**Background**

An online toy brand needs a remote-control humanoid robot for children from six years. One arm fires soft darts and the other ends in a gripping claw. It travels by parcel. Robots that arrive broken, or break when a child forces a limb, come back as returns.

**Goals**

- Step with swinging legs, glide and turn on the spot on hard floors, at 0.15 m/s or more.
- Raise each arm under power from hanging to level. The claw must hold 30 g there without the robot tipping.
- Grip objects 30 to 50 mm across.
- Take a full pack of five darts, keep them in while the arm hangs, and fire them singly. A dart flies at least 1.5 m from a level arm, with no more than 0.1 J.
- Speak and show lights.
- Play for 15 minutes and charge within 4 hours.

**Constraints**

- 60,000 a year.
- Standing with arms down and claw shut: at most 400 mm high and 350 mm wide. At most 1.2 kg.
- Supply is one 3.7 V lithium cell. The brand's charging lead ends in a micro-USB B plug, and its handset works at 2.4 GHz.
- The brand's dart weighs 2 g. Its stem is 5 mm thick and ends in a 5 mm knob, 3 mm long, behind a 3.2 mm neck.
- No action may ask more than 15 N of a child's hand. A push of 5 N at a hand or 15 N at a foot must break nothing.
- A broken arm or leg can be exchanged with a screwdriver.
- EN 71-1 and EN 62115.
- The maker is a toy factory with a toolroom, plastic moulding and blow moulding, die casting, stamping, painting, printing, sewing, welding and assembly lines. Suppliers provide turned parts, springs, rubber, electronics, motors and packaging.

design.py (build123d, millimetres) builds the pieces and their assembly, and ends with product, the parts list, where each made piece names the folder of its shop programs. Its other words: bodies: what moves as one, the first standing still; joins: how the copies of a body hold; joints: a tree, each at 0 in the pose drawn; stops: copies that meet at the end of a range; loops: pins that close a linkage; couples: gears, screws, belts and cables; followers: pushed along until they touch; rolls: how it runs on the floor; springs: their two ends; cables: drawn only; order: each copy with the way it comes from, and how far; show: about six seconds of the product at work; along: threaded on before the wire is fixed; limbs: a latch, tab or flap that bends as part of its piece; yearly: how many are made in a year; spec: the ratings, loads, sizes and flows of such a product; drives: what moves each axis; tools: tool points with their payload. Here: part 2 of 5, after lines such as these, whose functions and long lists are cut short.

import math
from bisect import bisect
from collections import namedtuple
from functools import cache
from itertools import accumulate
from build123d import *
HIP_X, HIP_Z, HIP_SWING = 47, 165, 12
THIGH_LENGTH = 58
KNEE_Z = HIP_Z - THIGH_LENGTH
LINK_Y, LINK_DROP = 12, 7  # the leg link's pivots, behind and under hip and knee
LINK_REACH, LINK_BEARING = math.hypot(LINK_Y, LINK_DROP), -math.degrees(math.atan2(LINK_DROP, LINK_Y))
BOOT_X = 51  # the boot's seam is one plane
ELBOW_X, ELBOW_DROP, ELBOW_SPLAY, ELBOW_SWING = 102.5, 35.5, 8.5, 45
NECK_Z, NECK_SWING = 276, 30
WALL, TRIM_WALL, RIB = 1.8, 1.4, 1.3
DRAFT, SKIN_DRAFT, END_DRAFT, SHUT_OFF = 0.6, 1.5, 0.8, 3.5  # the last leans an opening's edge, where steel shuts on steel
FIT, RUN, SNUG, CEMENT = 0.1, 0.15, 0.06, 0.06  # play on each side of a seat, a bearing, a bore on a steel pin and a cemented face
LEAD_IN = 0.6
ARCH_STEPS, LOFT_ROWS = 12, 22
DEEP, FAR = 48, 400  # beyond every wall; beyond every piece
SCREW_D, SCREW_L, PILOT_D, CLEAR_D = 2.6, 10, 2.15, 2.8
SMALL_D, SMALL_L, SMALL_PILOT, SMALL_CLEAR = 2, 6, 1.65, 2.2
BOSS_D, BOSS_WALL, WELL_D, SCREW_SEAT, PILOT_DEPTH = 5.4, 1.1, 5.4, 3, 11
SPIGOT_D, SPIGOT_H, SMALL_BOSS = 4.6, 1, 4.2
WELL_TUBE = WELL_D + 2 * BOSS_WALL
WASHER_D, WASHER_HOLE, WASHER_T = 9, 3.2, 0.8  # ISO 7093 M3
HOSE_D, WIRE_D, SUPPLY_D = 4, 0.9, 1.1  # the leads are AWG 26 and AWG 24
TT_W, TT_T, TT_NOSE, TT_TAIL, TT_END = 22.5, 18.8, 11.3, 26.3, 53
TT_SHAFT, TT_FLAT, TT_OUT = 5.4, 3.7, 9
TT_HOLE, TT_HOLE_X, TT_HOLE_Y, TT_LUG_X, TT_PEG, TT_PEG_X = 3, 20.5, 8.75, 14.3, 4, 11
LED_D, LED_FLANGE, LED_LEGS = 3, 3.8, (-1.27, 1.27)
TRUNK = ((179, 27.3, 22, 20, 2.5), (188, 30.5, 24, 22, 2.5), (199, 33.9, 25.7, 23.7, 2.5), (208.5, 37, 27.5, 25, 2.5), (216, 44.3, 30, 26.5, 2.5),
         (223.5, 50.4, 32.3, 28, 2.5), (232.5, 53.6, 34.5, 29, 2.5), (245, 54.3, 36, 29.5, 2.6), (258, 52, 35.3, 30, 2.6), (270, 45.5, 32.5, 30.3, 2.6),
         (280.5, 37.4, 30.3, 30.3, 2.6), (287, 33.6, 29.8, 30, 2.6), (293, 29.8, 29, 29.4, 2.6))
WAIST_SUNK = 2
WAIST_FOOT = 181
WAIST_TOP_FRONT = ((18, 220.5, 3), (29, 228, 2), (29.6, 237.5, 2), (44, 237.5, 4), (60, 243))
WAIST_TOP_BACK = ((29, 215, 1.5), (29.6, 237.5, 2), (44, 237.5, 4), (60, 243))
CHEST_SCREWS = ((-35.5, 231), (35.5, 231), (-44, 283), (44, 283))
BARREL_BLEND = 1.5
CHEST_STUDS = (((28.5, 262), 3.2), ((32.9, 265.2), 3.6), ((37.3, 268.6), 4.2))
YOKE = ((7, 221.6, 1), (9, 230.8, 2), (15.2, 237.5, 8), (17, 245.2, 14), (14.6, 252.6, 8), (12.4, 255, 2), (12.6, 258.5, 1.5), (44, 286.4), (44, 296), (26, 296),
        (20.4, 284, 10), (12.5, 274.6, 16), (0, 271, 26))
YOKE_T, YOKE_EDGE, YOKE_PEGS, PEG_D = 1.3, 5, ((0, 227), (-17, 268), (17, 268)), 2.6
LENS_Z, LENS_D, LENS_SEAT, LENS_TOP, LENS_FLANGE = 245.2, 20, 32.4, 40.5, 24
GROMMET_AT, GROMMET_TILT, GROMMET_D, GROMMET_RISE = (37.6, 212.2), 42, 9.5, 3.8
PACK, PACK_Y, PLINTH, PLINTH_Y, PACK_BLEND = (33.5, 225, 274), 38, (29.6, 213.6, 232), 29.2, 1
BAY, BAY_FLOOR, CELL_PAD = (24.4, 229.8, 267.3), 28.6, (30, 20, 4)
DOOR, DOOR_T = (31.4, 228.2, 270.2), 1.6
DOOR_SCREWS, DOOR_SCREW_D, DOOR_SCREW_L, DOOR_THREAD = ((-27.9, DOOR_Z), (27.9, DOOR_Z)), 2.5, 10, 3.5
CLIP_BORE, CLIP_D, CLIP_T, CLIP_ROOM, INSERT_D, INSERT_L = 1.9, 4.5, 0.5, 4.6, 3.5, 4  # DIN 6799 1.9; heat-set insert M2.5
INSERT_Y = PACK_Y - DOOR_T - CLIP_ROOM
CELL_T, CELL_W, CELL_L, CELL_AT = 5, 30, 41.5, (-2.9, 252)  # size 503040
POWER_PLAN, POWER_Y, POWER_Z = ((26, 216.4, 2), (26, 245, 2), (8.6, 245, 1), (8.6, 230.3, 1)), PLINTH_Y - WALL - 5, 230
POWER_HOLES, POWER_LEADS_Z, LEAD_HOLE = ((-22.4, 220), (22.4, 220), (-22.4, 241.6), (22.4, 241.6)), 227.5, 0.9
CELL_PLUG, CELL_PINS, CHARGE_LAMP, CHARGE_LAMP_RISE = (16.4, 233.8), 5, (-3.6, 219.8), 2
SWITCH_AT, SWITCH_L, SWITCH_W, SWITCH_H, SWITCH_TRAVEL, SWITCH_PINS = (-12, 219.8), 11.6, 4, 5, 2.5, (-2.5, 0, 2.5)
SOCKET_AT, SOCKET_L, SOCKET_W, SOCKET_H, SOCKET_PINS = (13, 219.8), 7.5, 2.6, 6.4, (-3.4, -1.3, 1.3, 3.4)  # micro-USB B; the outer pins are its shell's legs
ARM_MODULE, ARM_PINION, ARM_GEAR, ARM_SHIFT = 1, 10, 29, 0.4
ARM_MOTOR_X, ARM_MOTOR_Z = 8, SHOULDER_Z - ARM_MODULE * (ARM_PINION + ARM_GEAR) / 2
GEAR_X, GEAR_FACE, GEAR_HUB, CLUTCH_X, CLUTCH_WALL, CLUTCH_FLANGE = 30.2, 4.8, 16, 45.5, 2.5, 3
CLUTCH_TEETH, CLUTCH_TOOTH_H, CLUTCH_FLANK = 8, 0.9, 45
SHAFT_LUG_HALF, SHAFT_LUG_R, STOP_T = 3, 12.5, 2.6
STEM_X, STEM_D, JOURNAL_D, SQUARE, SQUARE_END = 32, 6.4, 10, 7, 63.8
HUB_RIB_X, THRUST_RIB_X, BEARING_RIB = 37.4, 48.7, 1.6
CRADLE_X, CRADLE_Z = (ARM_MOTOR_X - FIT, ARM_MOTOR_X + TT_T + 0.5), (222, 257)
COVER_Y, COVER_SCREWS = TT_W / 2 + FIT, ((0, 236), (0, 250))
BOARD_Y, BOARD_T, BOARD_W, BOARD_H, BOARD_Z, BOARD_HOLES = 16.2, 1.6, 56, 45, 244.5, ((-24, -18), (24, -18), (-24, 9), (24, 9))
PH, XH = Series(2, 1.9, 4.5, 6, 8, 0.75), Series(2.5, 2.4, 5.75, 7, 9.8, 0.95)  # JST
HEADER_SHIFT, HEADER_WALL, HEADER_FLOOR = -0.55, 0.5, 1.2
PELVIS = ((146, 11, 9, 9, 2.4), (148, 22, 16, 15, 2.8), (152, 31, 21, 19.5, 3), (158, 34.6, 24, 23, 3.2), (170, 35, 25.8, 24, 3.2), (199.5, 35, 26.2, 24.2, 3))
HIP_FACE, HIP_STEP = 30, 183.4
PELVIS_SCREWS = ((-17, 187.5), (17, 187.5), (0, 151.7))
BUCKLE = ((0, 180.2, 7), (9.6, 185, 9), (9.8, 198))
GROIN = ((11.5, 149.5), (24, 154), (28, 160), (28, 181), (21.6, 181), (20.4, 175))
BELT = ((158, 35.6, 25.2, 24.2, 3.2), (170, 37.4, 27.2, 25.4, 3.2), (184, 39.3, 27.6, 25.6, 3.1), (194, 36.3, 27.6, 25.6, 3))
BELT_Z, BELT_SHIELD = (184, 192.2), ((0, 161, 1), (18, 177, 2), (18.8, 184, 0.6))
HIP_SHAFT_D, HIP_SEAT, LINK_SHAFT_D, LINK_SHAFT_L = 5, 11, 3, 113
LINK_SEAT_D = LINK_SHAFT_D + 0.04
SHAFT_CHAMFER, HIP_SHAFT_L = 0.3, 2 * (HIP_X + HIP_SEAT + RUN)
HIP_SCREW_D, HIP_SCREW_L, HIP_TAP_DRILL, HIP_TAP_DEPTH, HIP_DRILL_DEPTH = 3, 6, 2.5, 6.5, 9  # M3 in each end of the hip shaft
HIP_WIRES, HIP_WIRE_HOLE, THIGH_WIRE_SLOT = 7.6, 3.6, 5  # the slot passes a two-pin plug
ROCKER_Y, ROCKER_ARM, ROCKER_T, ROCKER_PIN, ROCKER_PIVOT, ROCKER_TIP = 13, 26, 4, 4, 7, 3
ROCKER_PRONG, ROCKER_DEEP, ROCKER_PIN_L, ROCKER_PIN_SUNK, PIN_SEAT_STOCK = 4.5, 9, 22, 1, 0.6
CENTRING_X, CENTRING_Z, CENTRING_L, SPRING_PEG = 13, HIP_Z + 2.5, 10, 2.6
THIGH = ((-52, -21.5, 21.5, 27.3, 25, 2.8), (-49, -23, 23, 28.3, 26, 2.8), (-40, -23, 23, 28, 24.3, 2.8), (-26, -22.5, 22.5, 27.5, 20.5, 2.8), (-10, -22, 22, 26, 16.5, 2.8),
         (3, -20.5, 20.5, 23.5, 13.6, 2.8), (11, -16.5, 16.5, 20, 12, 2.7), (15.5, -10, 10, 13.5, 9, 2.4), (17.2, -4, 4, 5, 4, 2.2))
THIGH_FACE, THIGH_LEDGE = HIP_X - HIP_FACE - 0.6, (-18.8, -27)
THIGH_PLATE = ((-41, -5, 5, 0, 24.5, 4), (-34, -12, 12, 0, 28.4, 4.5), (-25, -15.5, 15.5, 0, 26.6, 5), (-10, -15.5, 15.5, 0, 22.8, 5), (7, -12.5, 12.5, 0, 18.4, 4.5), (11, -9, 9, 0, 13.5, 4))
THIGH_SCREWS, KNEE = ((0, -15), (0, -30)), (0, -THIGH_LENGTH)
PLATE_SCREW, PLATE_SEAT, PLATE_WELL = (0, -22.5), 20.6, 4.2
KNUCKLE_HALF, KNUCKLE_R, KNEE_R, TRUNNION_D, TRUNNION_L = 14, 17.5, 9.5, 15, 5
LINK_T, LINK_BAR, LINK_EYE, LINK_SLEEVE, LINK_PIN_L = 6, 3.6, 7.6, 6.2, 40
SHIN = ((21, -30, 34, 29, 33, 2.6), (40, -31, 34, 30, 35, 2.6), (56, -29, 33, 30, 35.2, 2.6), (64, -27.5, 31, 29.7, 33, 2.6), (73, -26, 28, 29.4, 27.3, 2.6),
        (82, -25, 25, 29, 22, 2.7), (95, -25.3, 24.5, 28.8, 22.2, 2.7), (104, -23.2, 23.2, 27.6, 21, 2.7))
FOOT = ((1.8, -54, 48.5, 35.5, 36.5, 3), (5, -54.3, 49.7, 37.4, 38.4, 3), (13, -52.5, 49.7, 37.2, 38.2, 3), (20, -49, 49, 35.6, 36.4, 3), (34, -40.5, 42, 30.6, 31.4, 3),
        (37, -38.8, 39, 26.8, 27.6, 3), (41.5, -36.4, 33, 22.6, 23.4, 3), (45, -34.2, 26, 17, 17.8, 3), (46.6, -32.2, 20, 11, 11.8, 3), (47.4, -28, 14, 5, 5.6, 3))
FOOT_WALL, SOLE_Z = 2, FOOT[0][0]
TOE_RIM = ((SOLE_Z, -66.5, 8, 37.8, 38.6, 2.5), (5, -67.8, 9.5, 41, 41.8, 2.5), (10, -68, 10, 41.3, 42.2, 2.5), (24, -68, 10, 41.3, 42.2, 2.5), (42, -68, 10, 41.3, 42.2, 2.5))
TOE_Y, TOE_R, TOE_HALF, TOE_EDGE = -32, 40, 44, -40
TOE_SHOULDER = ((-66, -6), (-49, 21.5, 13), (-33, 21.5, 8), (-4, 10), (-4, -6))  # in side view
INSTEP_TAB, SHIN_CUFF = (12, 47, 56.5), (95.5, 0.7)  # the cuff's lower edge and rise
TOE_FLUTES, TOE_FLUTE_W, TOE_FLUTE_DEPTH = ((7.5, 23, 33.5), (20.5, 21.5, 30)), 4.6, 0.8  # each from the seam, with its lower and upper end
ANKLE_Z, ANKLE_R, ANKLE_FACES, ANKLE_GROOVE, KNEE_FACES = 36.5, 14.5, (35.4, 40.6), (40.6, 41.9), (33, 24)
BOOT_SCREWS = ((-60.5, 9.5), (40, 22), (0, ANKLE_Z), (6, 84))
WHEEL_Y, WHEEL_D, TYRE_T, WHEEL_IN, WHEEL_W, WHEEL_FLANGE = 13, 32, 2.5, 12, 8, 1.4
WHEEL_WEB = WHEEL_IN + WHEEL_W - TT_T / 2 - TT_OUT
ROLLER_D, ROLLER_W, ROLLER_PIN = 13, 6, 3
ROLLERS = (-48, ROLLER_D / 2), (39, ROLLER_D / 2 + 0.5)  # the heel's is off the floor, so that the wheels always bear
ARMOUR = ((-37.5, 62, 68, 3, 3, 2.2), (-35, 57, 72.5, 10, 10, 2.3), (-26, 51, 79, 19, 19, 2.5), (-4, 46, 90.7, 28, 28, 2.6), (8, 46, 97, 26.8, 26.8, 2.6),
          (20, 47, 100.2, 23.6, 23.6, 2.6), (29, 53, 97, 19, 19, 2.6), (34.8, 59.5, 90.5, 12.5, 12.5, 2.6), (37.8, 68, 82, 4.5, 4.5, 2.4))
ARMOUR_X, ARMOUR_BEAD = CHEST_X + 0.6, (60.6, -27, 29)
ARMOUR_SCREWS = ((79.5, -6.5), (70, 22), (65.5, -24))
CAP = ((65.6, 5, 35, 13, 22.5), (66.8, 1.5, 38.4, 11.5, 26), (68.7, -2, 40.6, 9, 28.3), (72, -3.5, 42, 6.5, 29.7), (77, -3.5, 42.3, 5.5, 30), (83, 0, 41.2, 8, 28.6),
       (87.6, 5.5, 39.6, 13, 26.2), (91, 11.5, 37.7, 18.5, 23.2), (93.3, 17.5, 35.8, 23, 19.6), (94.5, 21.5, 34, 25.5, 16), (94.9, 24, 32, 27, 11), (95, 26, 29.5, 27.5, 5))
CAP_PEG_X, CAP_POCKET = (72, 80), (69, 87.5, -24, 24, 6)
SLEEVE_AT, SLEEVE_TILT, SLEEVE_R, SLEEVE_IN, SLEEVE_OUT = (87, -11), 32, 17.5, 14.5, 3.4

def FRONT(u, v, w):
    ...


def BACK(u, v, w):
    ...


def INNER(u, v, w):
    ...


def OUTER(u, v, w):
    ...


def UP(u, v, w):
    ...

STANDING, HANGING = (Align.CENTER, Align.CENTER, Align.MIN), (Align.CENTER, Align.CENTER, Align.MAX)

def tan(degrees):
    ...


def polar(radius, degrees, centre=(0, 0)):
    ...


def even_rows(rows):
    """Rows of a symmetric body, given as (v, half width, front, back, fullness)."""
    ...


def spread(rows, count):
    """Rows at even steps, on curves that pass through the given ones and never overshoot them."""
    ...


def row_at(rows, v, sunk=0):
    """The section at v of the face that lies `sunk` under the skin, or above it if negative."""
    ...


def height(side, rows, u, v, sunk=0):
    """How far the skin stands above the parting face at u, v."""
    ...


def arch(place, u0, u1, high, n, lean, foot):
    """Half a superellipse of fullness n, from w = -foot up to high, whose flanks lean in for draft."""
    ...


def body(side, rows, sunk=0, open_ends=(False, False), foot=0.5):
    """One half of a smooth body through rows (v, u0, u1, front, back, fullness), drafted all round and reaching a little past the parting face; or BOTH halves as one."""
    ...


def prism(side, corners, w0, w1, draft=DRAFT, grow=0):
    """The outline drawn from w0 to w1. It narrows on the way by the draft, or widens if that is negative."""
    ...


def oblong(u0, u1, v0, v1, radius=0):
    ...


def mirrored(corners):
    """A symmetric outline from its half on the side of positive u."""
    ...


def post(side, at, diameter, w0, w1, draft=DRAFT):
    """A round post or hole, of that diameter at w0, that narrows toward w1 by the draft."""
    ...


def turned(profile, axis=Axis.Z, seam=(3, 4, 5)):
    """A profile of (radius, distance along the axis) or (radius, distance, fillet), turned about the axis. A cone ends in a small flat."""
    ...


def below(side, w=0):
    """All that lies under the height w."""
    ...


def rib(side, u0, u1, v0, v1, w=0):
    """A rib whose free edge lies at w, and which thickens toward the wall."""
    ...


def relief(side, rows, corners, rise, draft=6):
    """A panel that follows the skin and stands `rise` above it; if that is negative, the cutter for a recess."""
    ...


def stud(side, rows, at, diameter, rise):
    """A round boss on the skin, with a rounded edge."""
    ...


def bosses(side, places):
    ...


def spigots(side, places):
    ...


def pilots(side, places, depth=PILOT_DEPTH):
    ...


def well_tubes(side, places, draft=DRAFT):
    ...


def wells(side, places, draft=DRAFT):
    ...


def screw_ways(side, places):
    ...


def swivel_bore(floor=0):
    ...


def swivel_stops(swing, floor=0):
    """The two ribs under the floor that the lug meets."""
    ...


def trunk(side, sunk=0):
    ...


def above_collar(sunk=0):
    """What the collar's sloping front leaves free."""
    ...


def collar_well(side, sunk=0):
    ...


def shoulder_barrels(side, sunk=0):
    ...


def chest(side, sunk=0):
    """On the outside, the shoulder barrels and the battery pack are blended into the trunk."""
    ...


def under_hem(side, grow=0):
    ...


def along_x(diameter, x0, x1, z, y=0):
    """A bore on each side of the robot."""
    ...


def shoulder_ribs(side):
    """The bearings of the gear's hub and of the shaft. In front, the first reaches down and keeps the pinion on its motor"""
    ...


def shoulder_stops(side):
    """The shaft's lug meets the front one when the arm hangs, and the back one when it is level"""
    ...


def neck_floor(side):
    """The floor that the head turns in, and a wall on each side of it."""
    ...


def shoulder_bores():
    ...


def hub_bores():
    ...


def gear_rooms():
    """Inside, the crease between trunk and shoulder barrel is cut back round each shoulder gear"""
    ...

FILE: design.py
def cradle_walls(side, w0, w1):
    """The walls that take the two shoulder motors between them"""
    low = POWER_PLAN[-1][1] + 1 if side is BACK else CRADLE_Z[0]  # the power board passes under the inner ones
    spans = ((CRADLE_X[0] - BEARING_RIB, CRADLE_X[0], low), (CRADLE_X[1], CRADLE_X[1] + BEARING_RIB, CRADLE_Z[0]))
    return [prism(side, oblong(s * a, s * b, z, CRADLE_Z[1]), w0, w1, -DRAFT) for s in (1, -1) for a, b, z in spans]


def cradle_bores():
    return along_x(TT_PEG + 2 * FIT, 5, 9, ARM_MOTOR_Z - TT_PEG_X) + along_x(TT_SHAFT + 2 * RUN, CRADLE_X[1] - 1, CRADLE_X[1] + 3, ARM_MOTOR_Z)


def lens_opening():
    return post(FRONT, (0, LENS_Z), LENS_D + 2 * FIT, LENS_SEAT - 1, DEEP, -DRAFT)


def make_chest_front():
    with BuildPart() as room:
        add(chest(FRONT, WALL))
        add([*neck_floor(FRONT), post(FRONT, (0, LENS_Z), LENS_FLANGE, LENS_SEAT, DEEP, -DRAFT), *shoulder_ribs(FRONT), *shoulder_stops(FRONT), *bosses(FRONT, CHEST_SCREWS)], mode=Mode.SUBTRACT)
    with BuildPart() as half:
        add(chest(FRONT))
        add([stud(FRONT, even_rows(TRUNK), at, diameter, diameter / 3) for at, diameter in CHEST_STUDS])
        add(below(FRONT), mode=Mode.SUBTRACT)
        add(room.part, mode=Mode.SUBTRACT)
        add([under_hem(FRONT), collar_well(FRONT), lens_opening()], mode=Mode.SUBTRACT)
        add([swivel_bore(NECK_Z), *shoulder_bores(), *hub_bores(), *gear_rooms(), *(post(FRONT, at, PEG_D + 2 * CEMENT, 29, DEEP, 0) for at in YOKE_PEGS)], mode=Mode.SUBTRACT)
        add(spigots(FRONT, CHEST_SCREWS))
        add(pilots(FRONT, CHEST_SCREWS), mode=Mode.SUBTRACT)
    return half.part


def around(at, length, width, radius=0):
    return oblong(at[0] - length / 2, at[0] + length / 2, at[1] - width / 2, at[1] + width / 2, radius)


def battery_bay(grow=0):
    return [prism(BACK, oblong(-BAY[0], *BAY, 1), BAY_FLOOR - grow, DEEP, -DRAFT, grow), prism(BACK, oblong(-DOOR[0], *DOOR, 3), PACK_Y - DOOR_T - grow, DEEP, -DRAFT, 0.2 + grow)]


def power_openings():
    """For the switch's lever, a micro-USB B plug, the cell's JST XH header in the bay's floor, and the charge lamp."""
    header_at = CELL_PLUG[0], CELL_PLUG[1] + HEADER_SHIFT
    windows = around(SWITCH_AT, 3.1 + SWITCH_TRAVEL, 2.6), around(SOCKET_AT, SOCKET_L, SOCKET_W), around(header_at, CELL_PINS * XH.pitch + XH.ends, XH.deep)
    through = BAY_FLOOR - TRIM_WALL - 0.1, PLINTH_Y + 0.5
    return [*(prism(BACK, corners, *through, 0, 0.2) for corners in windows), post(BACK, CHARGE_LAMP, LED_D + 2 * RUN, *through, 0)]


def insert_seats():
    """Over each insert there is room for the door screw's clip, so that the screw comes free before it lifts the door."""
    profile = [(0, PACK_Y), (CLIP_D / 2 + 0.35, PACK_Y), (CLIP_D / 2 + 0.25, INSERT_Y), (INSERT_D / 2, INSERT_Y), (INSERT_D / 2, INSERT_Y - INSERT_L - 1), (0, INSERT_Y - INSERT_L - 1)]
    return [turned(profile, Axis(BACK(*at, 0), (0, 1, 0))) for at in DOOR_SCREWS]


def make_chest_back():
    with BuildPart() as room:
        add(chest(BACK, WALL))
        add([*neck_floor(BACK), *swivel_stops(NECK_SWING, NECK_Z), *shoulder_ribs(BACK), *shoulder_stops(BACK), *well_tubes(BACK, CHEST_SCREWS)], mode=Mode.SUBTRACT)
        add([*battery_bay(TRIM_WALL), *(prism(BACK, around((1.07 * u, v), 10, 7.4, 2), INSERT_Y - INSERT_L - 2.4, DEEP, -DRAFT) for u, v in DOOR_SCREWS)], mode=Mode.SUBTRACT)
        add([*cradle_walls(BACK, -2, DEEP), *bosses(BACK, COVER_SCREWS), *(post(BACK, at, SMALL_BOSS + 0.2, POWER_Y, BAY_FLOOR, -DRAFT) for at in POWER_HOLES)], mode=Mode.SUBTRACT)
        add([rib(BACK, s * (CRADLE_X[0] - 1), s * (CRADLE_X[1] + 1), z, z + RIB, COVER_Y) for s in (1, -1) for z in (ARM_MOTOR_Z - 0.5, ARM_MOTOR_Z + 5)], mode=Mode.SUBTRACT)
        roots = room.edges().filter_by_position(Axis.Y, BAY_FLOOR - TRIM_WALL - 0.01, BAY_FLOOR - TRIM_WALL + 0.01).filter_by_position(Axis.X, -BAY[0], BAY[0])
        fillet(roots.filter_by_position(Axis.Z, BAY[1], CRADLE_Z[1] + 1), TRIM_WALL / 2)  # all that stands on the bay's floor
    with BuildPart() as half:
        add(chest(BACK))
        add(below(BACK), mode=Mode.SUBTRACT)
        add(room.part, mode=Mode.SUBTRACT)
        add([under_hem(BACK), collar_well(BACK), *battery_bay(), *wells(BACK, CHEST_SCREWS)], mode=Mode.SUBTRACT)
        fillet(half.faces().filter_by(Plane.XZ).filter_by_position(Axis.Y, BAY_FLOOR - 0.01, BAY_FLOOR + 0.01).edges(), TRIM_WALL / 2)
        add([swivel_bore(NECK_Z), *shoulder_bores(), *hub_bores(), *gear_rooms(), *cradle_bores(), *screw_ways(BACK, CHEST_SCREWS)], mode=Mode.SUBTRACT)
        add([*insert_seats(), *power_openings(), *(post(BACK, at, SMALL_PILOT, POWER_Y - 0.1, POWER_Y + 5) for at in POWER_HOLES)], mode=Mode.SUBTRACT)
        cell_stops = around((CELL_AT[0] + CELL_L / 2 + 0.9, CELL_AT[1] + 8), RIB, 8), around((CELL_AT[0] - 5, CELL_AT[1] - CELL_W / 2 - 0.9), 20, RIB)
        add([*spigots(BACK, COVER_SCREWS), *(prism(BACK, corners, BAY_FLOOR - 0.5, BAY_FLOOR + 3) for corners in cell_stops)])
        add(pilots(BACK, COVER_SCREWS), mode=Mode.SUBTRACT)
    return half.part


def make_battery_door():
    with BuildPart() as door:
        with BuildSketch():
            RectangleRounded(2 * DOOR[0], DOOR[2] - DOOR[1], 3)
        extrude(amount=DOOR_T, taper=2)
        with Locations(*[(u, 0, DOOR_T) for u, _ in DOOR_SCREWS]):
            Hole(DOOR_SCREW_D / 2 + FIT)
        with BuildSketch(Plane.XY.offset(DOOR_T)), GridLocations(0, 4, 1, 5):
            SlotOverall(30, 1.4)
        extrude(amount=0.5, taper=5)
    return door.part


def make_motor_cover():
    half_width, posts = CRADLE_X[1] + BEARING_RIB + 0.2, [(u, BOARD_Z + v) for u, v in BOARD_HOLES]
    with BuildPart() as cover:
        add(prism(FRONT, oblong(-half_width, half_width, CRADLE_Z[0] - 0.2, CRADLE_Z[1] + 0.2), COVER_Y, COVER_Y + WALL))
        add(cradle_walls(FRONT, 0, COVER_Y) + [post(FRONT, at, WELL_TUBE, 0, COVER_Y, -DRAFT) for at in COVER_SCREWS])
        add([post(FRONT, at, SMALL_BOSS + 0.2, BOARD_Y, COVER_Y + WALL, -DRAFT) for at in posts])
        roots = cover.edges().filter_by_position(Axis.Y, -COVER_Y - 0.01, -COVER_Y + 0.01).filter_by_position(Axis.X, 1 - CRADLE_X[0], CRADLE_X[0] - 1)
        fillet(roots.filter_by_position(Axis.Z, CRADLE_Z[0] + 1, CRADLE_Z[1] - 1), WALL / 2)  # the corners that seat the gear motors stay square
        straps = [prism(FRONT, around((s * (ARM_MOTOR_X + TT_T / 2), CRADLE_Z[0]), 6.4, 23), COVER_Y - 1, BOARD_Y, 0) for s in (1, -1)]
        add([*straps, *cradle_bores(), *wells(FRONT, COVER_SCREWS), *(post(FRONT, at, SMALL_PILOT, BOARD_Y, COVER_Y) for at in posts)], mode=Mode.SUBTRACT)
        add(screw_ways(FRONT, COVER_SCREWS), mode=Mode.SUBTRACT)
    return cover.part


def yoke_face(sunk):
    return trunk(FRONT, sunk) - above_collar(sunk)


def yoke_outline():
    return prism(FRONT, mirrored(YOKE), YOKE_EDGE, DEEP, DRAFT, 0.3)


def make_yoke():
    ring = turned([(0, LENS_SEAT), (LENS_D / 2 + 3.6, LENS_SEAT), (LENS_D / 2 + 3.4, LENS_TOP - 3.6), (LENS_D / 2 + 1.6, LENS_TOP - 2.2, 1), (0, LENS_TOP - 2.2)], Axis(FRONT(0, LENS_Z, 0), (0, -1, 0)))
    with BuildPart() as yoke:
        add(yoke_face(-YOKE_T - CEMENT))
        add(yoke_outline(), mode=Mode.INTERSECT)
        add(ring)
        add([yoke_face(-CEMENT), *shoulder_barrels(FRONT, -BARREL_BLEND)], mode=Mode.SUBTRACT)
        add([lens_opening(), collar_well(FRONT, -0.2)], mode=Mode.SUBTRACT)
        tops = [height(FRONT, even_rows(TRUNK), *at) for at in YOKE_PEGS]
        add([post(FRONT, at, PEG_D, top + 0.7, top - 2.4) for at, top in zip(YOKE_PEGS, tops)])
    return yoke.part


def make_lens():
    radius, high = LENS_D / 2, LENS_TOP - LENS_SEAT
    with BuildPart() as lens:
        with BuildSketch(Plane.XZ):
            with BuildLine():
                Polyline((radius - 0.1, high - 3), (radius, 0), (LENS_FLANGE / 2, 0), (LENS_FLANGE / 2, -TRIM_WALL), (radius - TRIM_WALL, -TRIM_WALL), (radius - TRIM_WALL - 0.15, high - 3.9))
                TangentArc((0, high - TRIM_WALL), (radius - TRIM_WALL - 0.15, high - 3.9), tangent=(1, 0))
                Line((0, high - TRIM_WALL), (0, high))
                TangentArc((0, high), (radius - 0.1, high - 3), tangent=(1, 0))
            make_face()
        revolve(axis=Axis.Z)
    return lens.part


def grommet_axis(s):
    return Axis((s * GROMMET_AT[0], 0, GROMMET_AT[1]), (s * math.cos(math.radians(GROMMET_TILT)), 0, -math.sin(math.radians(GROMMET_TILT))))


def grommet_holes():
    return [turned([(0, -5), (HOSE_D / 2 + FIT, -5), (HOSE_D / 2 + FIT, 12), (0, 12)], grommet_axis(s)) for s in (1, -1)]


def waist_outline(side):
    top = WAIST_TOP_FRONT if side is FRONT else WAIST_TOP_BACK
    return prism(side, mirrored([(top[-1][0], WAIST_FOOT), *reversed(top)]), 0, DEEP)


def waist_holes(side):
    return [post(side, at, (BOSS_D if side is FRONT else WELL_TUBE) + 2 * FIT, -2, DEEP, -DRAFT) for at in (*CHEST_SCREWS[:2], *PELVIS_SCREWS[:2])]


def waist_half(side):
    """The waist lies under the chest's hem and reaches down into the pelvis; the screw bosses of both pass through it."""
    grommets = [turned([(0, -1.5), (GROMMET_D / 2 + 0.3, -1.5), (GROMMET_D / 2, GROMMET_RISE, 1.8), (0, GROMMET_RISE + 0.2)], grommet_axis(s)) for s in (1, -1)]
    with BuildPart() as half:
        add([trunk(side, WAIST_SUNK), *grommets])
        add(waist_outline(side), mode=Mode.INTERSECT)
        add(trunk(side, WAIST_SUNK + WALL), mode=Mode.SUBTRACT)
        add(grommet_holes() + waist_holes(side), mode=Mode.SUBTRACT)
    return half.part


def make_waist_front():
    return waist_half(FRONT)


def make_waist_back():
    return waist_half(BACK)


# ---------------------------------------------------------------- pelvis
@cache
def pelvis(side, sunk=0):
    hips = [prism(side, oblong(s * HIP_FACE, s * DEEP, 130, HIP_STEP), -3, DEEP, -DRAFT, sunk) for s in (1, -1)]
    return body(side, even_rows(PELVIS), sunk).cut(*hips)


def waist_seat(side, grow=0):
    return trunk(side, WAIST_SUNK - RUN - grow) & prism(side, oblong(-DEEP, DEEP, PELVIS[-1][0] - 3.5, PELVIS[-1][0] + 4), -3, DEEP, 0)


def hip_notches():
    return along_x(HIP_SHAFT_D, HIP_FACE - 3, HIP_FACE + 15, HIP_Z) + along_x(HIP_WIRE_HOLE, HIP_FACE - 3, HIP_FACE + 15, HIP_Z + HIP_WIRES)


def arc_slot(side, centre, radius, bearing, swing, width, w0, w1):
    """A slot in which a pin swings about the centre to each side of the bearing."""
    spot = lambda r, a: side(*polar(r, bearing + a, centre), w0)
    tip = lambda s: side(*polar(width / 2, bearing + s * (swing + 90), polar(radius, bearing + s * swing, centre)), w0)
    inner, outer = radius - width / 2, radius + width / 2
    arcs = [(spot(outer, -swing), spot(outer, 0), spot(outer, swing)), (spot(outer, swing), tip(1), spot(inner, swing)),
            (spot(inner, swing), spot(inner, 0), spot(inner, -swing)), (spot(inner, -swing), tip(-1), spot(outer, -swing))]
    return Solid.extrude(Face(Wire([Edge.make_three_point_arc(*arc) for arc in arcs])), side(0, 0, w1 - w0))


def rocker_slots():
    """Their ends stop the hips"""
    swing = HIP_SWING - math.degrees(0.3 / ROCKER_Y)
    return [arc_slot(side, (0, HIP_Z), ROCKER_Y, 180, swing, ROCKER_PIN + 0.6, HIP_FACE - WALL - 1, 2 * DEEP) for side in (OUTER, INNER)]


def link_shaft_slots(grow=0):
    z, half = HIP_Z - LINK_DROP, LINK_SEAT_D / 2
    return [prism(BACK, oblong(s * (HIP_FACE - WALL - 1), s * DEEP, z - half, z + half), LINK_Y, -1, -SHUT_OFF, grow) for s in (1, -1)]


def link_shaft_seats():
    """Slots in the back half, which comes on over the link shaft"""
    return [slot + end for slot, end in zip(link_shaft_slots(), along_x(LINK_SEAT_D, HIP_FACE - WALL - 1, DEEP, HIP_Z - LINK_DROP, LINK_Y))]


def link_shaft_tongues():
    """They stand on the front half and shut the slots"""
    blades = [prism(BACK, around((s * (HIP_FACE - WALL / 2), HIP_Z - LINK_DROP), WALL - 0.3, 2 * LINK_SEAT_D), -0.5, LINK_Y - LINK_SEAT_D / 2) for s in (1, -1)]
    return [blade & slot for blade, slot in zip(blades, link_shaft_slots(-FIT))]


def centring_seat(x):
    """A shelf between two cheeks. Its ramp squeezes the spring as the rocker goes in"""
    seat, edge, foot = CENTRING_Z + CENTRING_L, ROCKER_Y - 7.5, ROCKER_Y - 3.2
    ramp = prism(OUTER, [(-foot - 1, seat - 0.5), (1 - edge, seat + 2.6), (1 - edge, seat - 0.5)], -DEEP, DEEP, 0)
    cheeks = [rib(FRONT, x + k * 3.2, x + k * 4.4, seat - 4.5, seat + 2.5, foot + 0.2) for k in (1, -1)]
    return [rib(FRONT, x - 4.3, x + 4.3, seat + 0.1, seat + 3.1, edge) - ramp, *cheeks]


def make_pelvis_front():
    rows, pivot, shoulder = even_rows(PELVIS), (0, HIP_Z), ROCKER_Y + ROCKER_T / 2 + RUN
    with BuildPart() as room:
        add(pelvis(FRONT, WALL))
        add([*bosses(FRONT, PELVIS_SCREWS), post(FRONT, pivot, ROCKER_PIVOT + 1.6, shoulder, DEEP, -DRAFT), post(FRONT, pivot, ROCKER_PIVOT, shoulder + 1, shoulder - ROCKER_T - 2 * RUN)], mode=Mode.SUBTRACT)
        add([rib(FRONT, -RIB / 2, RIB / 2, PELVIS_SCREWS[-1][1], HIP_Z + 12, shoulder + 0.4), *centring_seat(CENTRING_X), *centring_seat(-CENTRING_X)], mode=Mode.SUBTRACT)  # the rib braces the pivot
    with BuildPart() as half:
        add(pelvis(FRONT))
        add(relief(FRONT, rows, mirrored(BUCKLE), 1.8))
        add(below(FRONT), mode=Mode.SUBTRACT)
        add(room.part, mode=Mode.SUBTRACT)
        add([relief(FRONT, rows, [(s * u, v) for u, v in GROIN], -0.6) for s in (1, -1)], mode=Mode.SUBTRACT)
        add([waist_seat(FRONT), *hip_notches(), *rocker_slots()], mode=Mode.SUBTRACT)
        add([*spigots(FRONT, PELVIS_SCREWS), *link_shaft_tongues()])
        add([*pilots(FRONT, PELVIS_SCREWS), post(FRONT, pivot, PILOT_D, shoulder - ROCKER_T - 1, shoulder + 9)], mode=Mode.SUBTRACT)
    return half.part


def make_pelvis_back():
    with BuildPart() as room:
        add(pelvis(BACK, WALL))
        add(well_tubes(BACK, PELVIS_SCREWS), mode=Mode.SUBTRACT)
    with BuildPart() as half:
        add(pelvis(BACK))
        add(below(BACK), mode=Mode.SUBTRACT)
        add(room.part, mode=Mode.SUBTRACT)
        add([waist_seat(BACK), *hip_notches(), *link_shaft_seats(), *wells(BACK, PELVIS_SCREWS)], mode=Mode.SUBTRACT)
        add(screw_ways(BACK, PELVIS_SCREWS), mode=Mode.SUBTRACT)
    return half.part


def belt_inside(side, grow=0):
    return body(side, even_rows(PELVIS), -CEMENT - grow)


def belt_outline(side):
    (_, tip, tip_r), (wide, low, low_r), _ = BUCKLE
    band = [(DEEP, z) for z in BELT_Z]
    round_buckle = [(wide + 0.6, BELT_Z[1]), (wide + 0.4, low - 0.3, low_r), (0, tip - 0.6, tip_r)]
    round_screws = [(23, BELT_Z[0] - 1.6, 2), (26, BELT_Z[0], 2)]
    return prism(side, mirrored([*BELT_SHIELD, *band, *round_buckle] if side is FRONT else [*round_screws, *band]), 0, DEEP)


def belt_holes(side, grow=0):
    """A driver reaches the pelvis's screws through them"""
    return [post(BACK, at, WELL_D + 2 * grow, SCREW_SEAT, DEEP, -DRAFT) for at in PELVIS_SCREWS[:2] if side is BACK]


def belt_half(side):
    with BuildPart() as half:
        add(body(side, even_rows(BELT)))
        add(belt_outline(side), mode=Mode.INTERSECT)
        add([belt_inside(side), *belt_holes(side)], mode=Mode.SUBTRACT)
    return half.part


def make_belt_front():
    return belt_half(FRONT)


def make_belt_back():
    return belt_half(BACK)


def make_rocker():
    """A see-saw in the pelvis: a fork at each end takes the pin of one thigh."""
    prong, seat, back = (ROCKER_PIN + ROCKER_TIP) / 2 + FIT, CENTRING_Z - HIP_Z, ROCKER_PIN / 2 + ROCKER_PRONG
    fork = [(ROCKER_ARM - 1.5, back), (ROCKER_ARM, prong + ROCKER_TIP / 2), (ROCKER_ARM, prong - 1), (ROCKER_ARM - 2.6, prong - 1)]
    half = [(4, back), (CENTRING_X - 4, seat), (CENTRING_X + 4, seat), (ROCKER_ARM - 5, back), *fork, *((u, -v) for u, v in reversed(fork)), (CENTRING_X, -ROCKER_DEEP)]
    with BuildPart() as rocker:
        with BuildSketch():
            Polygon(*mirrored(half)[::-1], align=None)
            with GridLocations(2 * ROCKER_ARM, 2 * prong, 2, 2):
                Circle(ROCKER_TIP / 2)  # round tips lead the pin in and bear on it
            Circle(ROCKER_PIVOT / 2 + RUN, mode=Mode.SUBTRACT)
        extrude(amount=ROCKER_T / 2, both=True)
        with BuildSketch(), Locations(*[(s * CENTRING_X, seat) for s in (1, -1)]):
            SlotOverall(2 * SPRING_PEG, SPRING_PEG, rotation=90)  # pegs in the centring springs
        extrude(amount=SPRING_PEG / 2, both=True)
    return rocker.part


def rod(diameter, length):
    with BuildPart() as bar:
        Cylinder(diameter / 2, length)
        chamfer(bar.edges().filter_by(GeomType.CIRCLE), SHAFT_CHAMFER)
    return bar.part


def make_hip_shaft():
    end, drill = HIP_SHAFT_L / 2, HIP_TAP_DRILL / 2
    with BuildPart() as shaft:
        add(rod(HIP_SHAFT_D, HIP_SHAFT_L))
        with BuildSketch(Plane.XZ):
            Polygon((0, end), (HIP_SCREW_D / 2, end), (HIP_SCREW_D / 2, end - HIP_TAP_DEPTH), (drill, end - HIP_TAP_DEPTH), (drill, end - HIP_DRILL_DEPTH),
                    (0, end - HIP_DRILL_DEPTH - drill * tan(31)), align=None)
            mirror(about=Plane.XZ)
        revolve(axis=Axis.Z, mode=Mode.SUBTRACT)
    return shaft.part


def make_link_shaft():
    """The pelvis's halves close round it, and it lies shut in between the thighs' outer halves"""
    return rod(LINK_SHAFT_D, LINK_SHAFT_L)


# ---------------------------------------------------------------- thigh
def other_hand(piece):
    with BuildPart() as twin:
        add(piece)
        mirror(about=Plane.YZ, mode=Mode.REPLACE)
    return twin.part


def knee_arch(side, sunk=0, w0=-3):
    return post(side, KNEE, 2 * (KNEE_R + 0.7 + sunk), w0, DEEP, -DRAFT)


@cache
def thigh(side, sunk=0):
    z, top = KNEE[1], THIGH[0][0] + 9
    knuckle = [(-KNUCKLE_R, top), (-KNUCKLE_R, z - KNEE_R, 9), (KNEE_R, z - KNEE_R, 9), (KNEE_R, top)]
    solid = body(side, THIGH, sunk) - knee_arch(side, sunk)
    if side is INNER:  # the flat face against the pelvis, over a sloping ledge
        solid -= prism(FRONT, [(-THIGH_FACE, 40), (-THIGH_FACE, THIGH_LEDGE[0]), (-THIGH_FACE - 13, THIGH_LEDGE[1]), (-DEEP, THIGH_LEDGE[1] - 1), (-DEEP, 40)], -DEEP, DEEP, 0, sunk)
    return solid + prism(side, knuckle, -0.3 - 0.2 * sunk, KNUCKLE_HALF - sunk, DRAFT, -sunk)


def link_way(side):
    """The slot at the back of the knee for the link and the wires"""
    return prism(side, oblong(WELL_TUBE / 2 + 0.4, LINK_Y + 5.6, KNEE[1] - KNEE_R - 6, THIGH[0][0] + 4, 1), -1, LINK_T / 2 + 0.2)


def trunnion(side):
    w0, w1, radius = KNUCKLE_HALF - 0.5, KNUCKLE_HALF + TRUNNION_L, TRUNNION_D / 2
    return turned([(radius - 1.8, w0), (radius, w0), (radius - 0.06, w1 - 0.5), (radius - 0.5, w1), (radius - 1.7, w1)], Axis(side(*KNEE, 0), side(0, 0, 1)))


def hip_tube(side):
    return post(side, (0, 0), HIP_SHAFT_D + 3, -2, DEEP, -DRAFT)


def hip_bore(side, grow=0):
    """It is narrowest at the thigh's two faces, where it bears."""
    return post(side, (0, 0), HIP_SHAFT_D + 2 * (SNUG + grow), (THIGH_FACE - LEAD_IN if side is INNER else HIP_SEAT) + 0.1, -1, -DRAFT)


def hip_washer_seat(grow=0):
    return post(OUTER, (0, 0), WASHER_D + 2 + 2 * grow, HIP_SEAT - grow, DEEP, -DRAFT)


def cored_pin_seat(grow=0):
    return post(INNER, (-ROCKER_Y, 0), ROCKER_PIN - PIN_SEAT_STOCK + 2 * grow, 0, DEEP)

@cache
def moulded_thigh_inner():
    screws, pin = (*THIGH_SCREWS, KNEE), (-ROCKER_Y, 0)
    with BuildPart() as room:
        add(thigh(INNER, WALL))
        corners = room.faces().sort_by(SortBy.AREA)[-1].edges().filter_by_position(Axis.X, -DEEP, -KNUCKLE_HALF / 2).sort_by(Axis.Z)
        fillet([*corners[:3], corners[-1]], WALL / 2)  # over the knee, and behind the flat face
        add([hip_tube(INNER), *bosses(INNER, screws), post(INNER, pin, ROCKER_PIN + 3, ROCKER_PIN_SUNK, DEEP, -DRAFT)], mode=Mode.SUBTRACT)
    with BuildPart() as half:
        add(thigh(INNER))
        add(below(INNER), mode=Mode.SUBTRACT)
        add(room.part, mode=Mode.SUBTRACT)
        add([trunnion(INNER), *spigots(INNER, screws)])
        slots = [arc_slot(INNER, (0, 0), LINK_REACH, LINK_BEARING, HIP_SWING + 1, LINK_SLEEVE + 0.6, THIGH_FACE - 3, DEEP),
                 arc_slot(INNER, (0, 0), HIP_WIRES, 90, HIP_SWING, THIGH_WIRE_SLOT, THIGH_FACE - 3, DEEP)]
        add([link_way(INNER), hip_bore(INNER), *slots, *pilots(INNER, screws), cored_pin_seat()], mode=Mode.SUBTRACT)
        add(post(INNER, (0, 0), HIP_SHAFT_D - 0.2, THIGH_FACE - LEAD_IN - 0.1 - SNUG, THIGH_FACE + 0.2, -45), mode=Mode.SUBTRACT)
    return half.part


@cache
def make_left_thigh_inner():
    """The seat of the thigh pin is drilled out, so that it grips along all its length."""
    with BuildPart() as half:
        add(moulded_thigh_inner())
        add(post(INNER, (-ROCKER_Y, 0), ROCKER_PIN, 0, DEEP, 0), mode=Mode.SUBTRACT)
    return half.part


@cache
def make_left_thigh_outer():
    screws = (*THIGH_SCREWS, KNEE)
    with BuildPart() as room:
        add(thigh(OUTER, WALL))
        add([hip_tube(OUTER), hip_washer_seat(TRIM_WALL), *well_tubes(OUTER, screws), post(OUTER, PLATE_SCREW, SMALL_BOSS, PLATE_SEAT - 6.8, DEEP, -DRAFT)], mode=Mode.SUBTRACT)
        chord = [polar(LINK_REACH + out, LINK_BEARING + s * (HIP_SWING + 5)) for out, s in ((-0.4, 1), (-0.4, -1), (1, -1), (1, 1))]
        add(prism(OUTER, chord, LINK_SHAFT_L / 2 + 0.25 - HIP_X, DEEP, -DRAFT), mode=Mode.SUBTRACT)  # the link shaft's end runs on this rib
    with BuildPart() as half:
        add(thigh(OUTER))
        add(below(OUTER), mode=Mode.SUBTRACT)
        add(room.part, mode=Mode.SUBTRACT)
        add([trunnion(OUTER), post(OUTER, PLATE_SCREW, PLATE_WELL + 1.2, PLATE_SEAT - 1.9, PLATE_SEAT)])
        add([link_way(OUTER), hip_washer_seat(), *wells(OUTER, screws)], mode=Mode.SUBTRACT)
        add([hip_bore(OUTER), *screw_ways(OUTER, screws), post(OUTER, PLATE_SCREW, SMALL_PILOT, PLATE_SEAT + 0.1, PLATE_SEAT - 5.6)], mode=Mode.SUBTRACT)
    return half.part


def make_right_thigh_inner():
    return other_hand(make_left_thigh_inner())


def make_right_thigh_outer():
    return other_hand(make_left_thigh_outer())


def plate_well(grow=0):
    return post(OUTER, PLATE_SCREW, PLATE_WELL + 2 * grow, PLATE_SEAT + TRIM_WALL - grow, DEEP, -DRAFT)


def make_thigh_plate():
    """Its two hollow pegs stand in the thigh's screw wells. One screw holds it; with that out, the leg's screws lie open."""
    tips, mid_wall = [height(OUTER, THIGH, *at) - 4 for at in THIGH_SCREWS], body(OUTER, THIGH_PLATE, TRIM_WALL / 2)
    with BuildPart() as plate:
        add(body(OUTER, THIGH_PLATE))
        add([below(OUTER, 2), body(OUTER, THIGH_PLATE, TRIM_WALL)], mode=Mode.SUBTRACT)
        add(body(OUTER, THIGH, -CEMENT), mode=Mode.SUBTRACT)
        for at, tip in zip(THIGH_SCREWS, tips):
            add(post(OUTER, at, WELL_D + 2 * (tip - SCREW_SEAT) * tan(DRAFT) - 2 * FIT, tip, DEEP, -DRAFT) & mid_wall)
            add(post(OUTER, at, WELL_D - 2.2, tip, height(OUTER, THIGH_PLATE, *at) - 1.8), mode=Mode.SUBTRACT)
        add(post(OUTER, PLATE_SCREW, PLATE_WELL + 2 * BOSS_WALL, PLATE_SEAT, DEEP, -DRAFT) & mid_wall)
        add([plate_well(), post(OUTER, PLATE_SCREW, SMALL_CLEAR, PLATE_SEAT - 1, PLATE_SEAT + 2, 0)], mode=Mode.SUBTRACT)
    return plate.part


def make_leg_link():
    """The upper eye has a sleeve, which shows in the thigh's slot and funnels the link shaft in."""
    bore, sleeve = LINK_SHAFT_D + 2 * SNUG, THIGH_FACE - LINK_T / 2
    with BuildPart() as link:
        with BuildSketch():
            Rectangle(THIGH_LENGTH, LINK_BAR)
            with GridLocations(THIGH_LENGTH, 0, 2, 1):
                Circle(LINK_EYE / 2)
        extrude(amount=LINK_T / 2, both=True)
        with GridLocations(THIGH_LENGTH, 0, 2, 1):
            Hole(bore / 2)
        with Locations((THIGH_LENGTH / 2, 0, LINK_T / 2)):
            Cone(LINK_SLEEVE / 2, LINK_SLEEVE / 2 - sleeve * tan(DRAFT), sleeve, align=STANDING)
            Cone(bore / 2, bore / 2 + LEAD_IN, sleeve, align=STANDING, mode=Mode.SUBTRACT)
    return link.part


def make_link_pin():
    return rod(LINK_SHAFT_D, LINK_PIN_L)


# ---------------------------------------------------------------- boot
def knee_gap(side):
    """How far the opening for the thigh's knuckle reaches from the boot's seam."""
    return KNUCKLE_HALF + 0.4 + (BOOT_X - HIP_X) * (1 if side is INNER else -1)


def ankle(side, sunk=0):
    face = ANKLE_FACES[side is OUTER]
    profile = [(0, face - 16), (ANKLE_R + 7.2 - sunk, face - 16), (ANKLE_R + 7 - sunk, face - 7.5 - sunk / 2), (ANKLE_R - sunk / 2, face - sunk, 2), (0, face - sunk)]
    return turned(profile, Axis(side(0, ANKLE_Z, 0), side(0, 0, 1)), seam=(1, -4, 2))


def toe_dome(side, sunk=0):
    """Half a spheroid. Its middle lies a little beyond the seam, for draft."""
    beyond = TOE_R * tan(SKIN_DRAFT)
    with BuildSketch(Plane(side(TOE_Y, 0, -beyond), x_dir=side(0, 0, 1), z_dir=(0, 1, 0))) as section:
        Ellipse(TOE_HALF + beyond - sunk, TOE_R - sunk)
        Rectangle(2 * DEEP, 2 * DEEP, align=(Align.MIN, Align.MAX if side is INNER else Align.MIN), mode=Mode.INTERSECT)
    return Solid.revolve(section.sketch.face(), 360, Axis(side(TOE_Y, 0, 0), side(0, 0, 1)))


@cache
def toe_cap(side, sunk=0):
    dome = toe_dome(side, sunk) & prism(side, oblong(-2 * DEEP, TOE_EDGE, -8, DEEP), -2, DEEP, DRAFT, -sunk)
    return (dome + prism(side, TOE_SHOULDER, -0.8, DEEP, DRAFT, 0.4 - sunk)) & body(side, TOE_RIM, sunk, foot=0.3)


@cache
def boot(side, sunk=0):
    under_foot = sunk * FOOT_WALL / WALL
    return body(side, FOOT, under_foot).fuse(toe_cap(side, under_foot), body(side, SHIN, sunk, foot=0.9), ankle(side, sunk))


def knee_opening(side):
    return prism(side, oblong(-KNUCKLE_R - 0.5, LINK_Y + 6.8, SHIN[-1][0] - 3.3, KNEE_Z + 30), knee_gap(side), -1, -SHUT_OFF)


def knee_socket(side, grow=0):
    socket = post(side, (0, KNEE_Z), TRUNNION_D + 2 * (FIT + grow), knee_gap(side) - 1, KNEE_FACES[side is OUTER] - WALL + grow)
    return socket.fillet(WALL / 2, socket.edges().sort_by(Axis((0, 0, 0), side(0, 0, 1)))[-1:])


def link_pin_hole(side, grow=0):
    return post(side, (LINK_Y, KNEE_Z - LINK_DROP), LINK_SHAFT_D + 2 * (SNUG + grow), knee_gap(side) - 1, knee_gap(side) + LINK_PIN_L / 2 - KNUCKLE_HALF + grow / 2)


def wheel_well(side):
    """The gear motor lies over it."""
    return prism(side, oblong(WHEEL_Y - 11, WHEEL_Y + 11, -6, SOLE_Z + 3), WHEEL_IN + WHEEL_W + 1, -1, -SHUT_OFF)


def roller_wells(side):
    return [prism(side, oblong(y - ROLLER_D / 2 - 0.5, y + ROLLER_D / 2 + 0.5, -6, SOLE_Z + 3), ROLLER_W / 2 + 0.5, -1, -SHUT_OFF) for y, _ in ROLLERS]


def boot_fittings(side):
    """The posts that clamp the gear motor, the rollers' bearings, and the seats of knee and link pin"""
    sole, pin_at, gap = SOLE_Z + 1, (LINK_Y, KNEE_Z - LINK_DROP), knee_gap(side)
    out = [rib(side, WHEEL_Y - TT_HOLE_X - RIB / 2, WHEEL_Y - TT_HOLE_X + RIB / 2, sole, WHEEL_D / 2 + TT_HOLE_Y, TT_T / 2 + 0.6)]
    for s in (1, -1):
        at = (WHEEL_Y - TT_HOLE_X, WHEEL_D / 2 + s * TT_HOLE_Y)
        out += [post(side, at, TT_HOLE + 0.8, TT_T / 2 + FIT, DEEP, -DRAFT), post(side, at, TT_HOLE - FIT, TT_T / 2 + 1, TT_T / 2 - 3)]
    top, ankle_screw = WHEEL_D / 2 + TT_HOLE_Y, BOOT_SCREWS[2]
    web = [(y + s * 0.8, z) for s, y, z in ((-1, WHEEL_Y - TT_HOLE_X, top + 0.2), (1, WHEEL_Y - TT_HOLE_X, top + 0.2), (1, *ankle_screw), (-1, *ankle_screw))]
    out.append(prism(side, web, TT_T / 2 + 0.9, DEEP, -DRAFT))
    for y, z in ROLLERS:
        out += [post(side, (y, z), ROLLER_PIN + 2.6, ROLLER_W / 2 + 0.6, DEEP, -DRAFT), rib(side, y - 2.2, y + 2.2, sole, z - 1, ROLLER_W / 2 + 0.8)]
    return out + [post(side, (0, KNEE_Z), 2 * KNEE_R - 0.4, gap, DEEP, -DRAFT), post(side, pin_at, LINK_SHAFT_D + 2.8, gap, DEEP, -DRAFT)]


def toe_flutes(side):
    """Two upright flutes in the toe cap."""
    slots = [prism(FRONT, around((side(0, 0, w).X, (low + high) / 2), TOE_FLUTE_W, high - low, 2), 1 - TOE_EDGE, 75, -2, -0.5) for w, low, high in TOE_FLUTES]
    return [slot - toe_dome(side, TOE_FLUTE_DEPTH) for slot in slots]


def boot_half(side):
    gap, face = knee_gap(side), KNEE_FACES[side is OUTER]
    knee = turned([(0, gap), (KNEE_R, gap), (KNEE_R - 0.2, face, 1.6), (0, face)], Axis(side(0, KNEE_Z, 0), side(0, 0, 1)))
    front = row_at(SHIN, INSTEP_TAB[2])[1]
    tab = prism(side, [(front - 1.8, INSTEP_TAB[1] - 4), (front - 0.9, INSTEP_TAB[2]), (front + 8, INSTEP_TAB[2] + 1), (front + 8, INSTEP_TAB[1] - 4)], -0.3, INSTEP_TAB[0])
    groove = prism(side, oblong(-DEEP, DEEP, *ANKLE_GROOVE), 10, DEEP, -DRAFT) - ankle(side, 0.5)
    cuff = body(side, SHIN, -SHIN_CUFF[1], foot=0.7) & prism(side, oblong(-DEEP, DEEP, SHIN_CUFF[0], KNEE_Z + 10), -2, DEEP)
    with BuildPart() as foot:
        add(toe_cap(side))
        add(toe_flutes(side), mode=Mode.SUBTRACT)
        add(body(side, FOOT))
    with BuildPart() as room:
        add(boot(side, WALL))
        add(boot_fittings(side), mode=Mode.SUBTRACT)
        add((well_tubes if side is INNER else bosses)(side, BOOT_SCREWS), mode=Mode.SUBTRACT)
    with BuildPart() as half:
        add([foot.part, body(side, SHIN, foot=0.9), ankle(side) - groove])
        add(cuff)
        add([knee, tab])
        if side is INNER:
            add(prism(side, oblong(TOE_RIM[0][1] + 0.6, TOE_RIM[0][1] + 3.2, SOLE_Z - 1.3, SOLE_Z + 1), -0.3, 4.6))  # the skid under the toe
        add(below(side), mode=Mode.SUBTRACT)
        add(room.part, mode=Mode.SUBTRACT)
        add([knee_opening(side), wheel_well(side), *roller_wells(side)], mode=Mode.SUBTRACT)
        holes = [post(side, at, ROLLER_PIN + 2 * RUN, ROLLER_W / 2, 16) for at in ROLLERS]
        add([knee_socket(side), link_pin_hole(side), *holes], mode=Mode.SUBTRACT)
        if side is INNER:
            add(wells(side, BOOT_SCREWS), mode=Mode.SUBTRACT)
            add(screw_ways(side, BOOT_SCREWS), mode=Mode.SUBTRACT)
        else:
            add(spigots(side, BOOT_SCREWS))
            add(pilots(side, BOOT_SCREWS), mode=Mode.SUBTRACT)
    return half.part


@cache
def make_left_boot_inner():
    return boot_half(INNER)


@cache
def make_left_boot_outer():
    return boot_half(OUTER)


def make_right_boot_inner():
    return other_hand(make_left_boot_inner())


def make_right_boot_outer():
    return other_hand(make_left_boot_outer())


def flatted(grow=0):
    """The section of a TT gear motor's shaft."""
    with BuildSketch() as section:
        Circle(TT_SHAFT / 2 + grow)
        Rectangle(TT_FLAT + 2 * grow, 2 * TT_SHAFT, mode=Mode.INTERSECT)
    return section.sketch


def make_wheel():
    """z = 0 is the end of the motor's shaft, and the wheel opens toward the motor."""
    rim, end = WHEEL_D / 2 - TYRE_T, WHEEL_WEB - WHEEL_W
    with BuildPart() as wheel:
        with BuildSketch(Plane.XZ) as section:
            Polygon((SMALL_CLEAR / 2, WHEEL_WEB), (SMALL_CLEAR / 2, 0), (1.5, 0), (1.5, end), (4.3, end), (4.45, 0), (rim - 1.7, 0), (rim - 1.5, end),
                    (rim + 1, end), (rim + 0.95, end + WHEEL_FLANGE), (rim + 0.06, end + WHEEL_FLANGE), (rim - 0.06, WHEEL_WEB), align=None)
            fillet(section.vertices().filter_by_position(Axis.Y, 0, 0).sort_by(Axis.X)[-2:], WHEEL_WEB / 2)
            fillet(section.vertices().group_by(Axis.Y)[-1].sort_by(Axis.X)[-1], LEAD_IN)
        revolve(axis=Axis.Z)
        extrude(flatted(0.02), -WHEEL_W, taper=-DRAFT, mode=Mode.SUBTRACT)
    return wheel.part


def make_tyre():
    with BuildPart() as tyre:
        Cylinder(WHEEL_D / 2, WHEEL_W - WHEEL_FLANGE, align=HANGING)
        chamfer(tyre.edges().filter_by(GeomType.CIRCLE), 0.6)
        Hole(WHEEL_D / 2 - TYRE_T - 0.3)  # stretched onto the wheel
    return tyre.part


def make_roller():
    rim, half = ROLLER_D / 2, ROLLER_W / 2
    with BuildPart() as roller:
        with BuildSketch(Plane.XZ):
            Polygon((0, 0), (rim, 0), (rim - 0.2, half), (rim - 1.7, half), (rim - 1.8, 1), (2.2, 1), (2.1, half + 0.4), (ROLLER_PIN / 2, half + 0.4), (ROLLER_PIN / 2 - 0.05, half + 5),
                    (ROLLER_PIN / 2 - 0.4, half + 5.4), (0, half + 5.4), align=None)
        revolve(axis=Axis.Z)
        mirror(about=Plane.XY)
    return roller.part


# ---------------------------------------------------------------- shoulder drive
def gear_section(module, teeth, shift, phase=0):
    """Involute teeth of 20 degrees, with the backlash of moulded gears. With no phase a tooth points along x."""
    pitch = module * teeth / 2
    base, root, tip = pitch * math.cos(math.radians(20)), pitch - module * (1.25 - shift), pitch + module * (min(1 + shift, 1.25))
    roll = lambda r: math.sqrt(max(r * r / base / base - 1, 0))
    involute = lambda r: roll(r) - math.atan(roll(r))
    half = lambda r: math.degrees((math.pi / 2 + 2 * shift * tan(20) - 0.1) / teeth + involute(pitch) - involute(r))
    start, edges = max(base, root), []
    for k in range(teeth):
        spot = lambda r, s, step=0: Vector(polar(r, (k + step + phase) * 360 / teeth + s * half(r)))
        for s in (-1, 1):
            edges.append(Edge.make_three_point_arc(spot(start, s), spot((start + tip) / 2, s), spot(tip, s)))
            edges += [Edge.make_line(spot(root, s), spot(start, s))] if root < start else []
        edges += [Edge.make_line(spot(tip, -1), spot(tip, 1)), Edge.make_line(spot(root, 1), spot(root, -1, 1))]
    face = Face(Wire(edges))
    return face if face.normal_at().Z > 0 else -face


def make_shoulder_pinion():
    """z = 0 is the end of the motor's shaft."""
    length = ARM_MOTOR_X + TT_T + TT_OUT - GEAR_X + 0.2
    with BuildPart() as pinion:
        extrude(gear_section(ARM_MODULE, ARM_PINION, ARM_SHIFT), -length)
        Cylinder(4.5, TRIM_WALL, align=STANDING)
        extrude(flatted(0.02), -length, taper=-DRAFT, mode=Mode.SUBTRACT)
    return pinion.part


def clutch_teeth(grow=0):
    """Ridges that point down from z = 0, round the stem."""
    foot, top = 0.35 + CLUTCH_TOOTH_H * tan(CLUTCH_FLANK), 0.35
    ridge = prism(OUTER, [(-foot, 0), (-top, -CLUTCH_TOOTH_H), (top, -CLUTCH_TOOTH_H), (foot, 0)], 4.6 - 4 * grow, GEAR_HUB / 2 - 0.3 + 20 * grow, 0, grow)
    return [ridge.rotate(Axis.Z, k * 360 / CLUTCH_TEETH) for k in range(CLUTCH_TEETH)]


def make_shoulder_gear():
    """z = 0 is the clutch face. The gear is loose on the shaft; the spring lies in its hub."""
    length, hub, rim = CLUTCH_X - GEAR_X, GEAR_HUB / 2, ARM_MODULE * ARM_GEAR / 2 - 3.6
    with BuildPart() as gear:
        extrude(gear_section(ARM_MODULE, ARM_GEAR, -ARM_SHIFT, 0.5).moved(Location((0, 0, -length))), GEAR_FACE)
        with Locations((0, 0, 2.2 - length)):
            Cone(rim, rim + 0.1, GEAR_FACE, align=STANDING, mode=Mode.SUBTRACT)
        with Locations((0, 0, -length)):
            Cone(hub + 0.08, hub - 0.08, length, align=STANDING)
            Cone(hub - 1.8, hub - 2, length - CLUTCH_WALL, align=STANDING, mode=Mode.SUBTRACT)
        Hole(STEM_D / 2 + FIT)
        add(clutch_teeth(0.03), mode=Mode.SUBTRACT)
    return gear.part


def make_shoulder_shaft():
    """z = 0 is the clutch face; the square is keyed into the armour. The lug stops the arm itself, so that a hand can't wind it round."""
    stem, journal, end = CLUTCH_X - STEM_X, ARMOUR_X - FIT - CLUTCH_X, SQUARE_END - CLUTCH_X
    with BuildPart() as shaft:
        with BuildSketch(Plane.XZ):
            Polygon((0, -stem), (STEM_D / 2 - 0.14, -stem), (STEM_D / 2, 0), (GEAR_HUB / 2, 0), (GEAR_HUB / 2 - 0.05, CLUTCH_FLANGE), (JOURNAL_D / 2 + 0.04, CLUTCH_FLANGE),
                    (JOURNAL_D / 2 - 0.04, journal), (0, journal), align=None)
        revolve(axis=Axis.Z)
        with BuildSketch(Plane.XY.offset(journal)):
            RectangleRounded(SQUARE, SQUARE, 0.6)
        extrude(amount=end - journal, taper=DRAFT)
        add([*clutch_teeth(), prism(UP, oblong(-SHAFT_LUG_R, 2 - GEAR_HUB / 2, -SHAFT_LUG_HALF, SHAFT_LUG_HALF), 0, CLUTCH_FLANGE)])
        add([post(UP, (0, 0), PILOT_D, -stem, 0.5), post(UP, (0, 0), PILOT_D, end, 2.5)], mode=Mode.SUBTRACT)
    return shaft.part


# ---------------------------------------------------------------- armour and upper arm
ELBOW = Location((ELBOW_X, 0, -ELBOW_DROP), (0, -ELBOW_SPLAY, 0))


@cache
def armour(side, sunk=0):
    return body(side, ARMOUR, sunk) - prism(side, oblong(0, ARMOUR_X, -DEEP, DEEP), -3, DEEP, -DRAFT, sunk)


def sleeve(sunk=0, inward=SLEEVE_IN, outward=SLEEVE_OUT):
    axis = Axis(FRONT(*SLEEVE_AT, 0), FRONT(*polar(1, -SLEEVE_TILT), 0))
    return turned([(0, -inward - 0.5 + sunk), (SLEEVE_R - sunk, -inward + sunk), (SLEEVE_R - sunk, outward - sunk, 2.6 - max(sunk, 0)), (0, outward + 0.5 - sunk)], axis)


def armour_notches(side, grow=0):
    square = prism(side, oblong(ARMOUR_X - 15, SQUARE_END + 0.5, -SQUARE / 2 - 0.05, SQUARE / 2 + 0.05), -1, SQUARE / 2 + 0.03, 0)
    return [square, sleeve(-RUN - grow, SLEEVE_IN + 0.3, 16), *(post(UP, (x, 0), PEG_D + 2 * CEMENT, ARMOUR[-1][0] - 5, DEEP + 10, 0) for x in CAP_PEG_X)]


def armour_half(side):
    bead, low, high = ARMOUR_BEAD
    with BuildPart() as room:
        add(armour(side, WALL))
        add(rib(side, SQUARE_END - 2.7, SQUARE_END - 0.1, -12, 12, -2), mode=Mode.SUBTRACT)
    with BuildPart() as half:
        add(armour(side))
        add(below(side), mode=Mode.SUBTRACT)
        add(room.part, mode=Mode.SUBTRACT)
        add(prism(side, oblong(bead, bead + 1.2, low, high), 5, DEEP, -DRAFT) - body(side, ARMOUR, 0.5), mode=Mode.SUBTRACT)
        add(armour_notches(side), mode=Mode.SUBTRACT)
        posts = (bosses if side is FRONT else well_tubes)(side, ARMOUR_SCREWS)
        add([p & (body(side, ARMOUR, WALL / 2) - below(side)) for p in posts])
        if side is FRONT:
            add(spigots(side, ARMOUR_SCREWS))
            add(pilots(side, ARMOUR_SCREWS), mode=Mode.SUBTRACT)
        else:
            add(wells(side, ARMOUR_SCREWS), mode=Mode.SUBTRACT)
            add(screw_ways(side, ARMOUR_SCREWS), mode=Mode.SUBTRACT)
    return half.part


@cache
def make_left_armour_front():
    return armour_half(FRONT)


@cache
def make_left_armour_back():
    return armour_half(BACK)


def make_right_armour_front():
    return other_hand(make_left_armour_front())


def make_right_armour_back():
    return other_hand(make_left_armour_back())


def cap_dome(sunk=0):
    """Each section is two arches, which meet where it is widest."""
    wires = []
    for x, low, top, widest, half in spread(CAP, LOFT_ROWS):
        highs = (1, max(top - widest - sunk, 1)), (-1, widest - low)
        wires.append(Wire([arch(lambda y, w: Vector(x, y, widest + up * w), sunk - half, half - sunk, high, 2, tan(DRAFT), 0) for up, high in highs]))
    return Solid.make_loft(wires)


def cap_pocket(grow=0):
    return cap_dome(WALL + 0.2 - grow) & prism(UP, oblong(*CAP_POCKET), CAP[0][3], DEEP, DRAFT, grow)
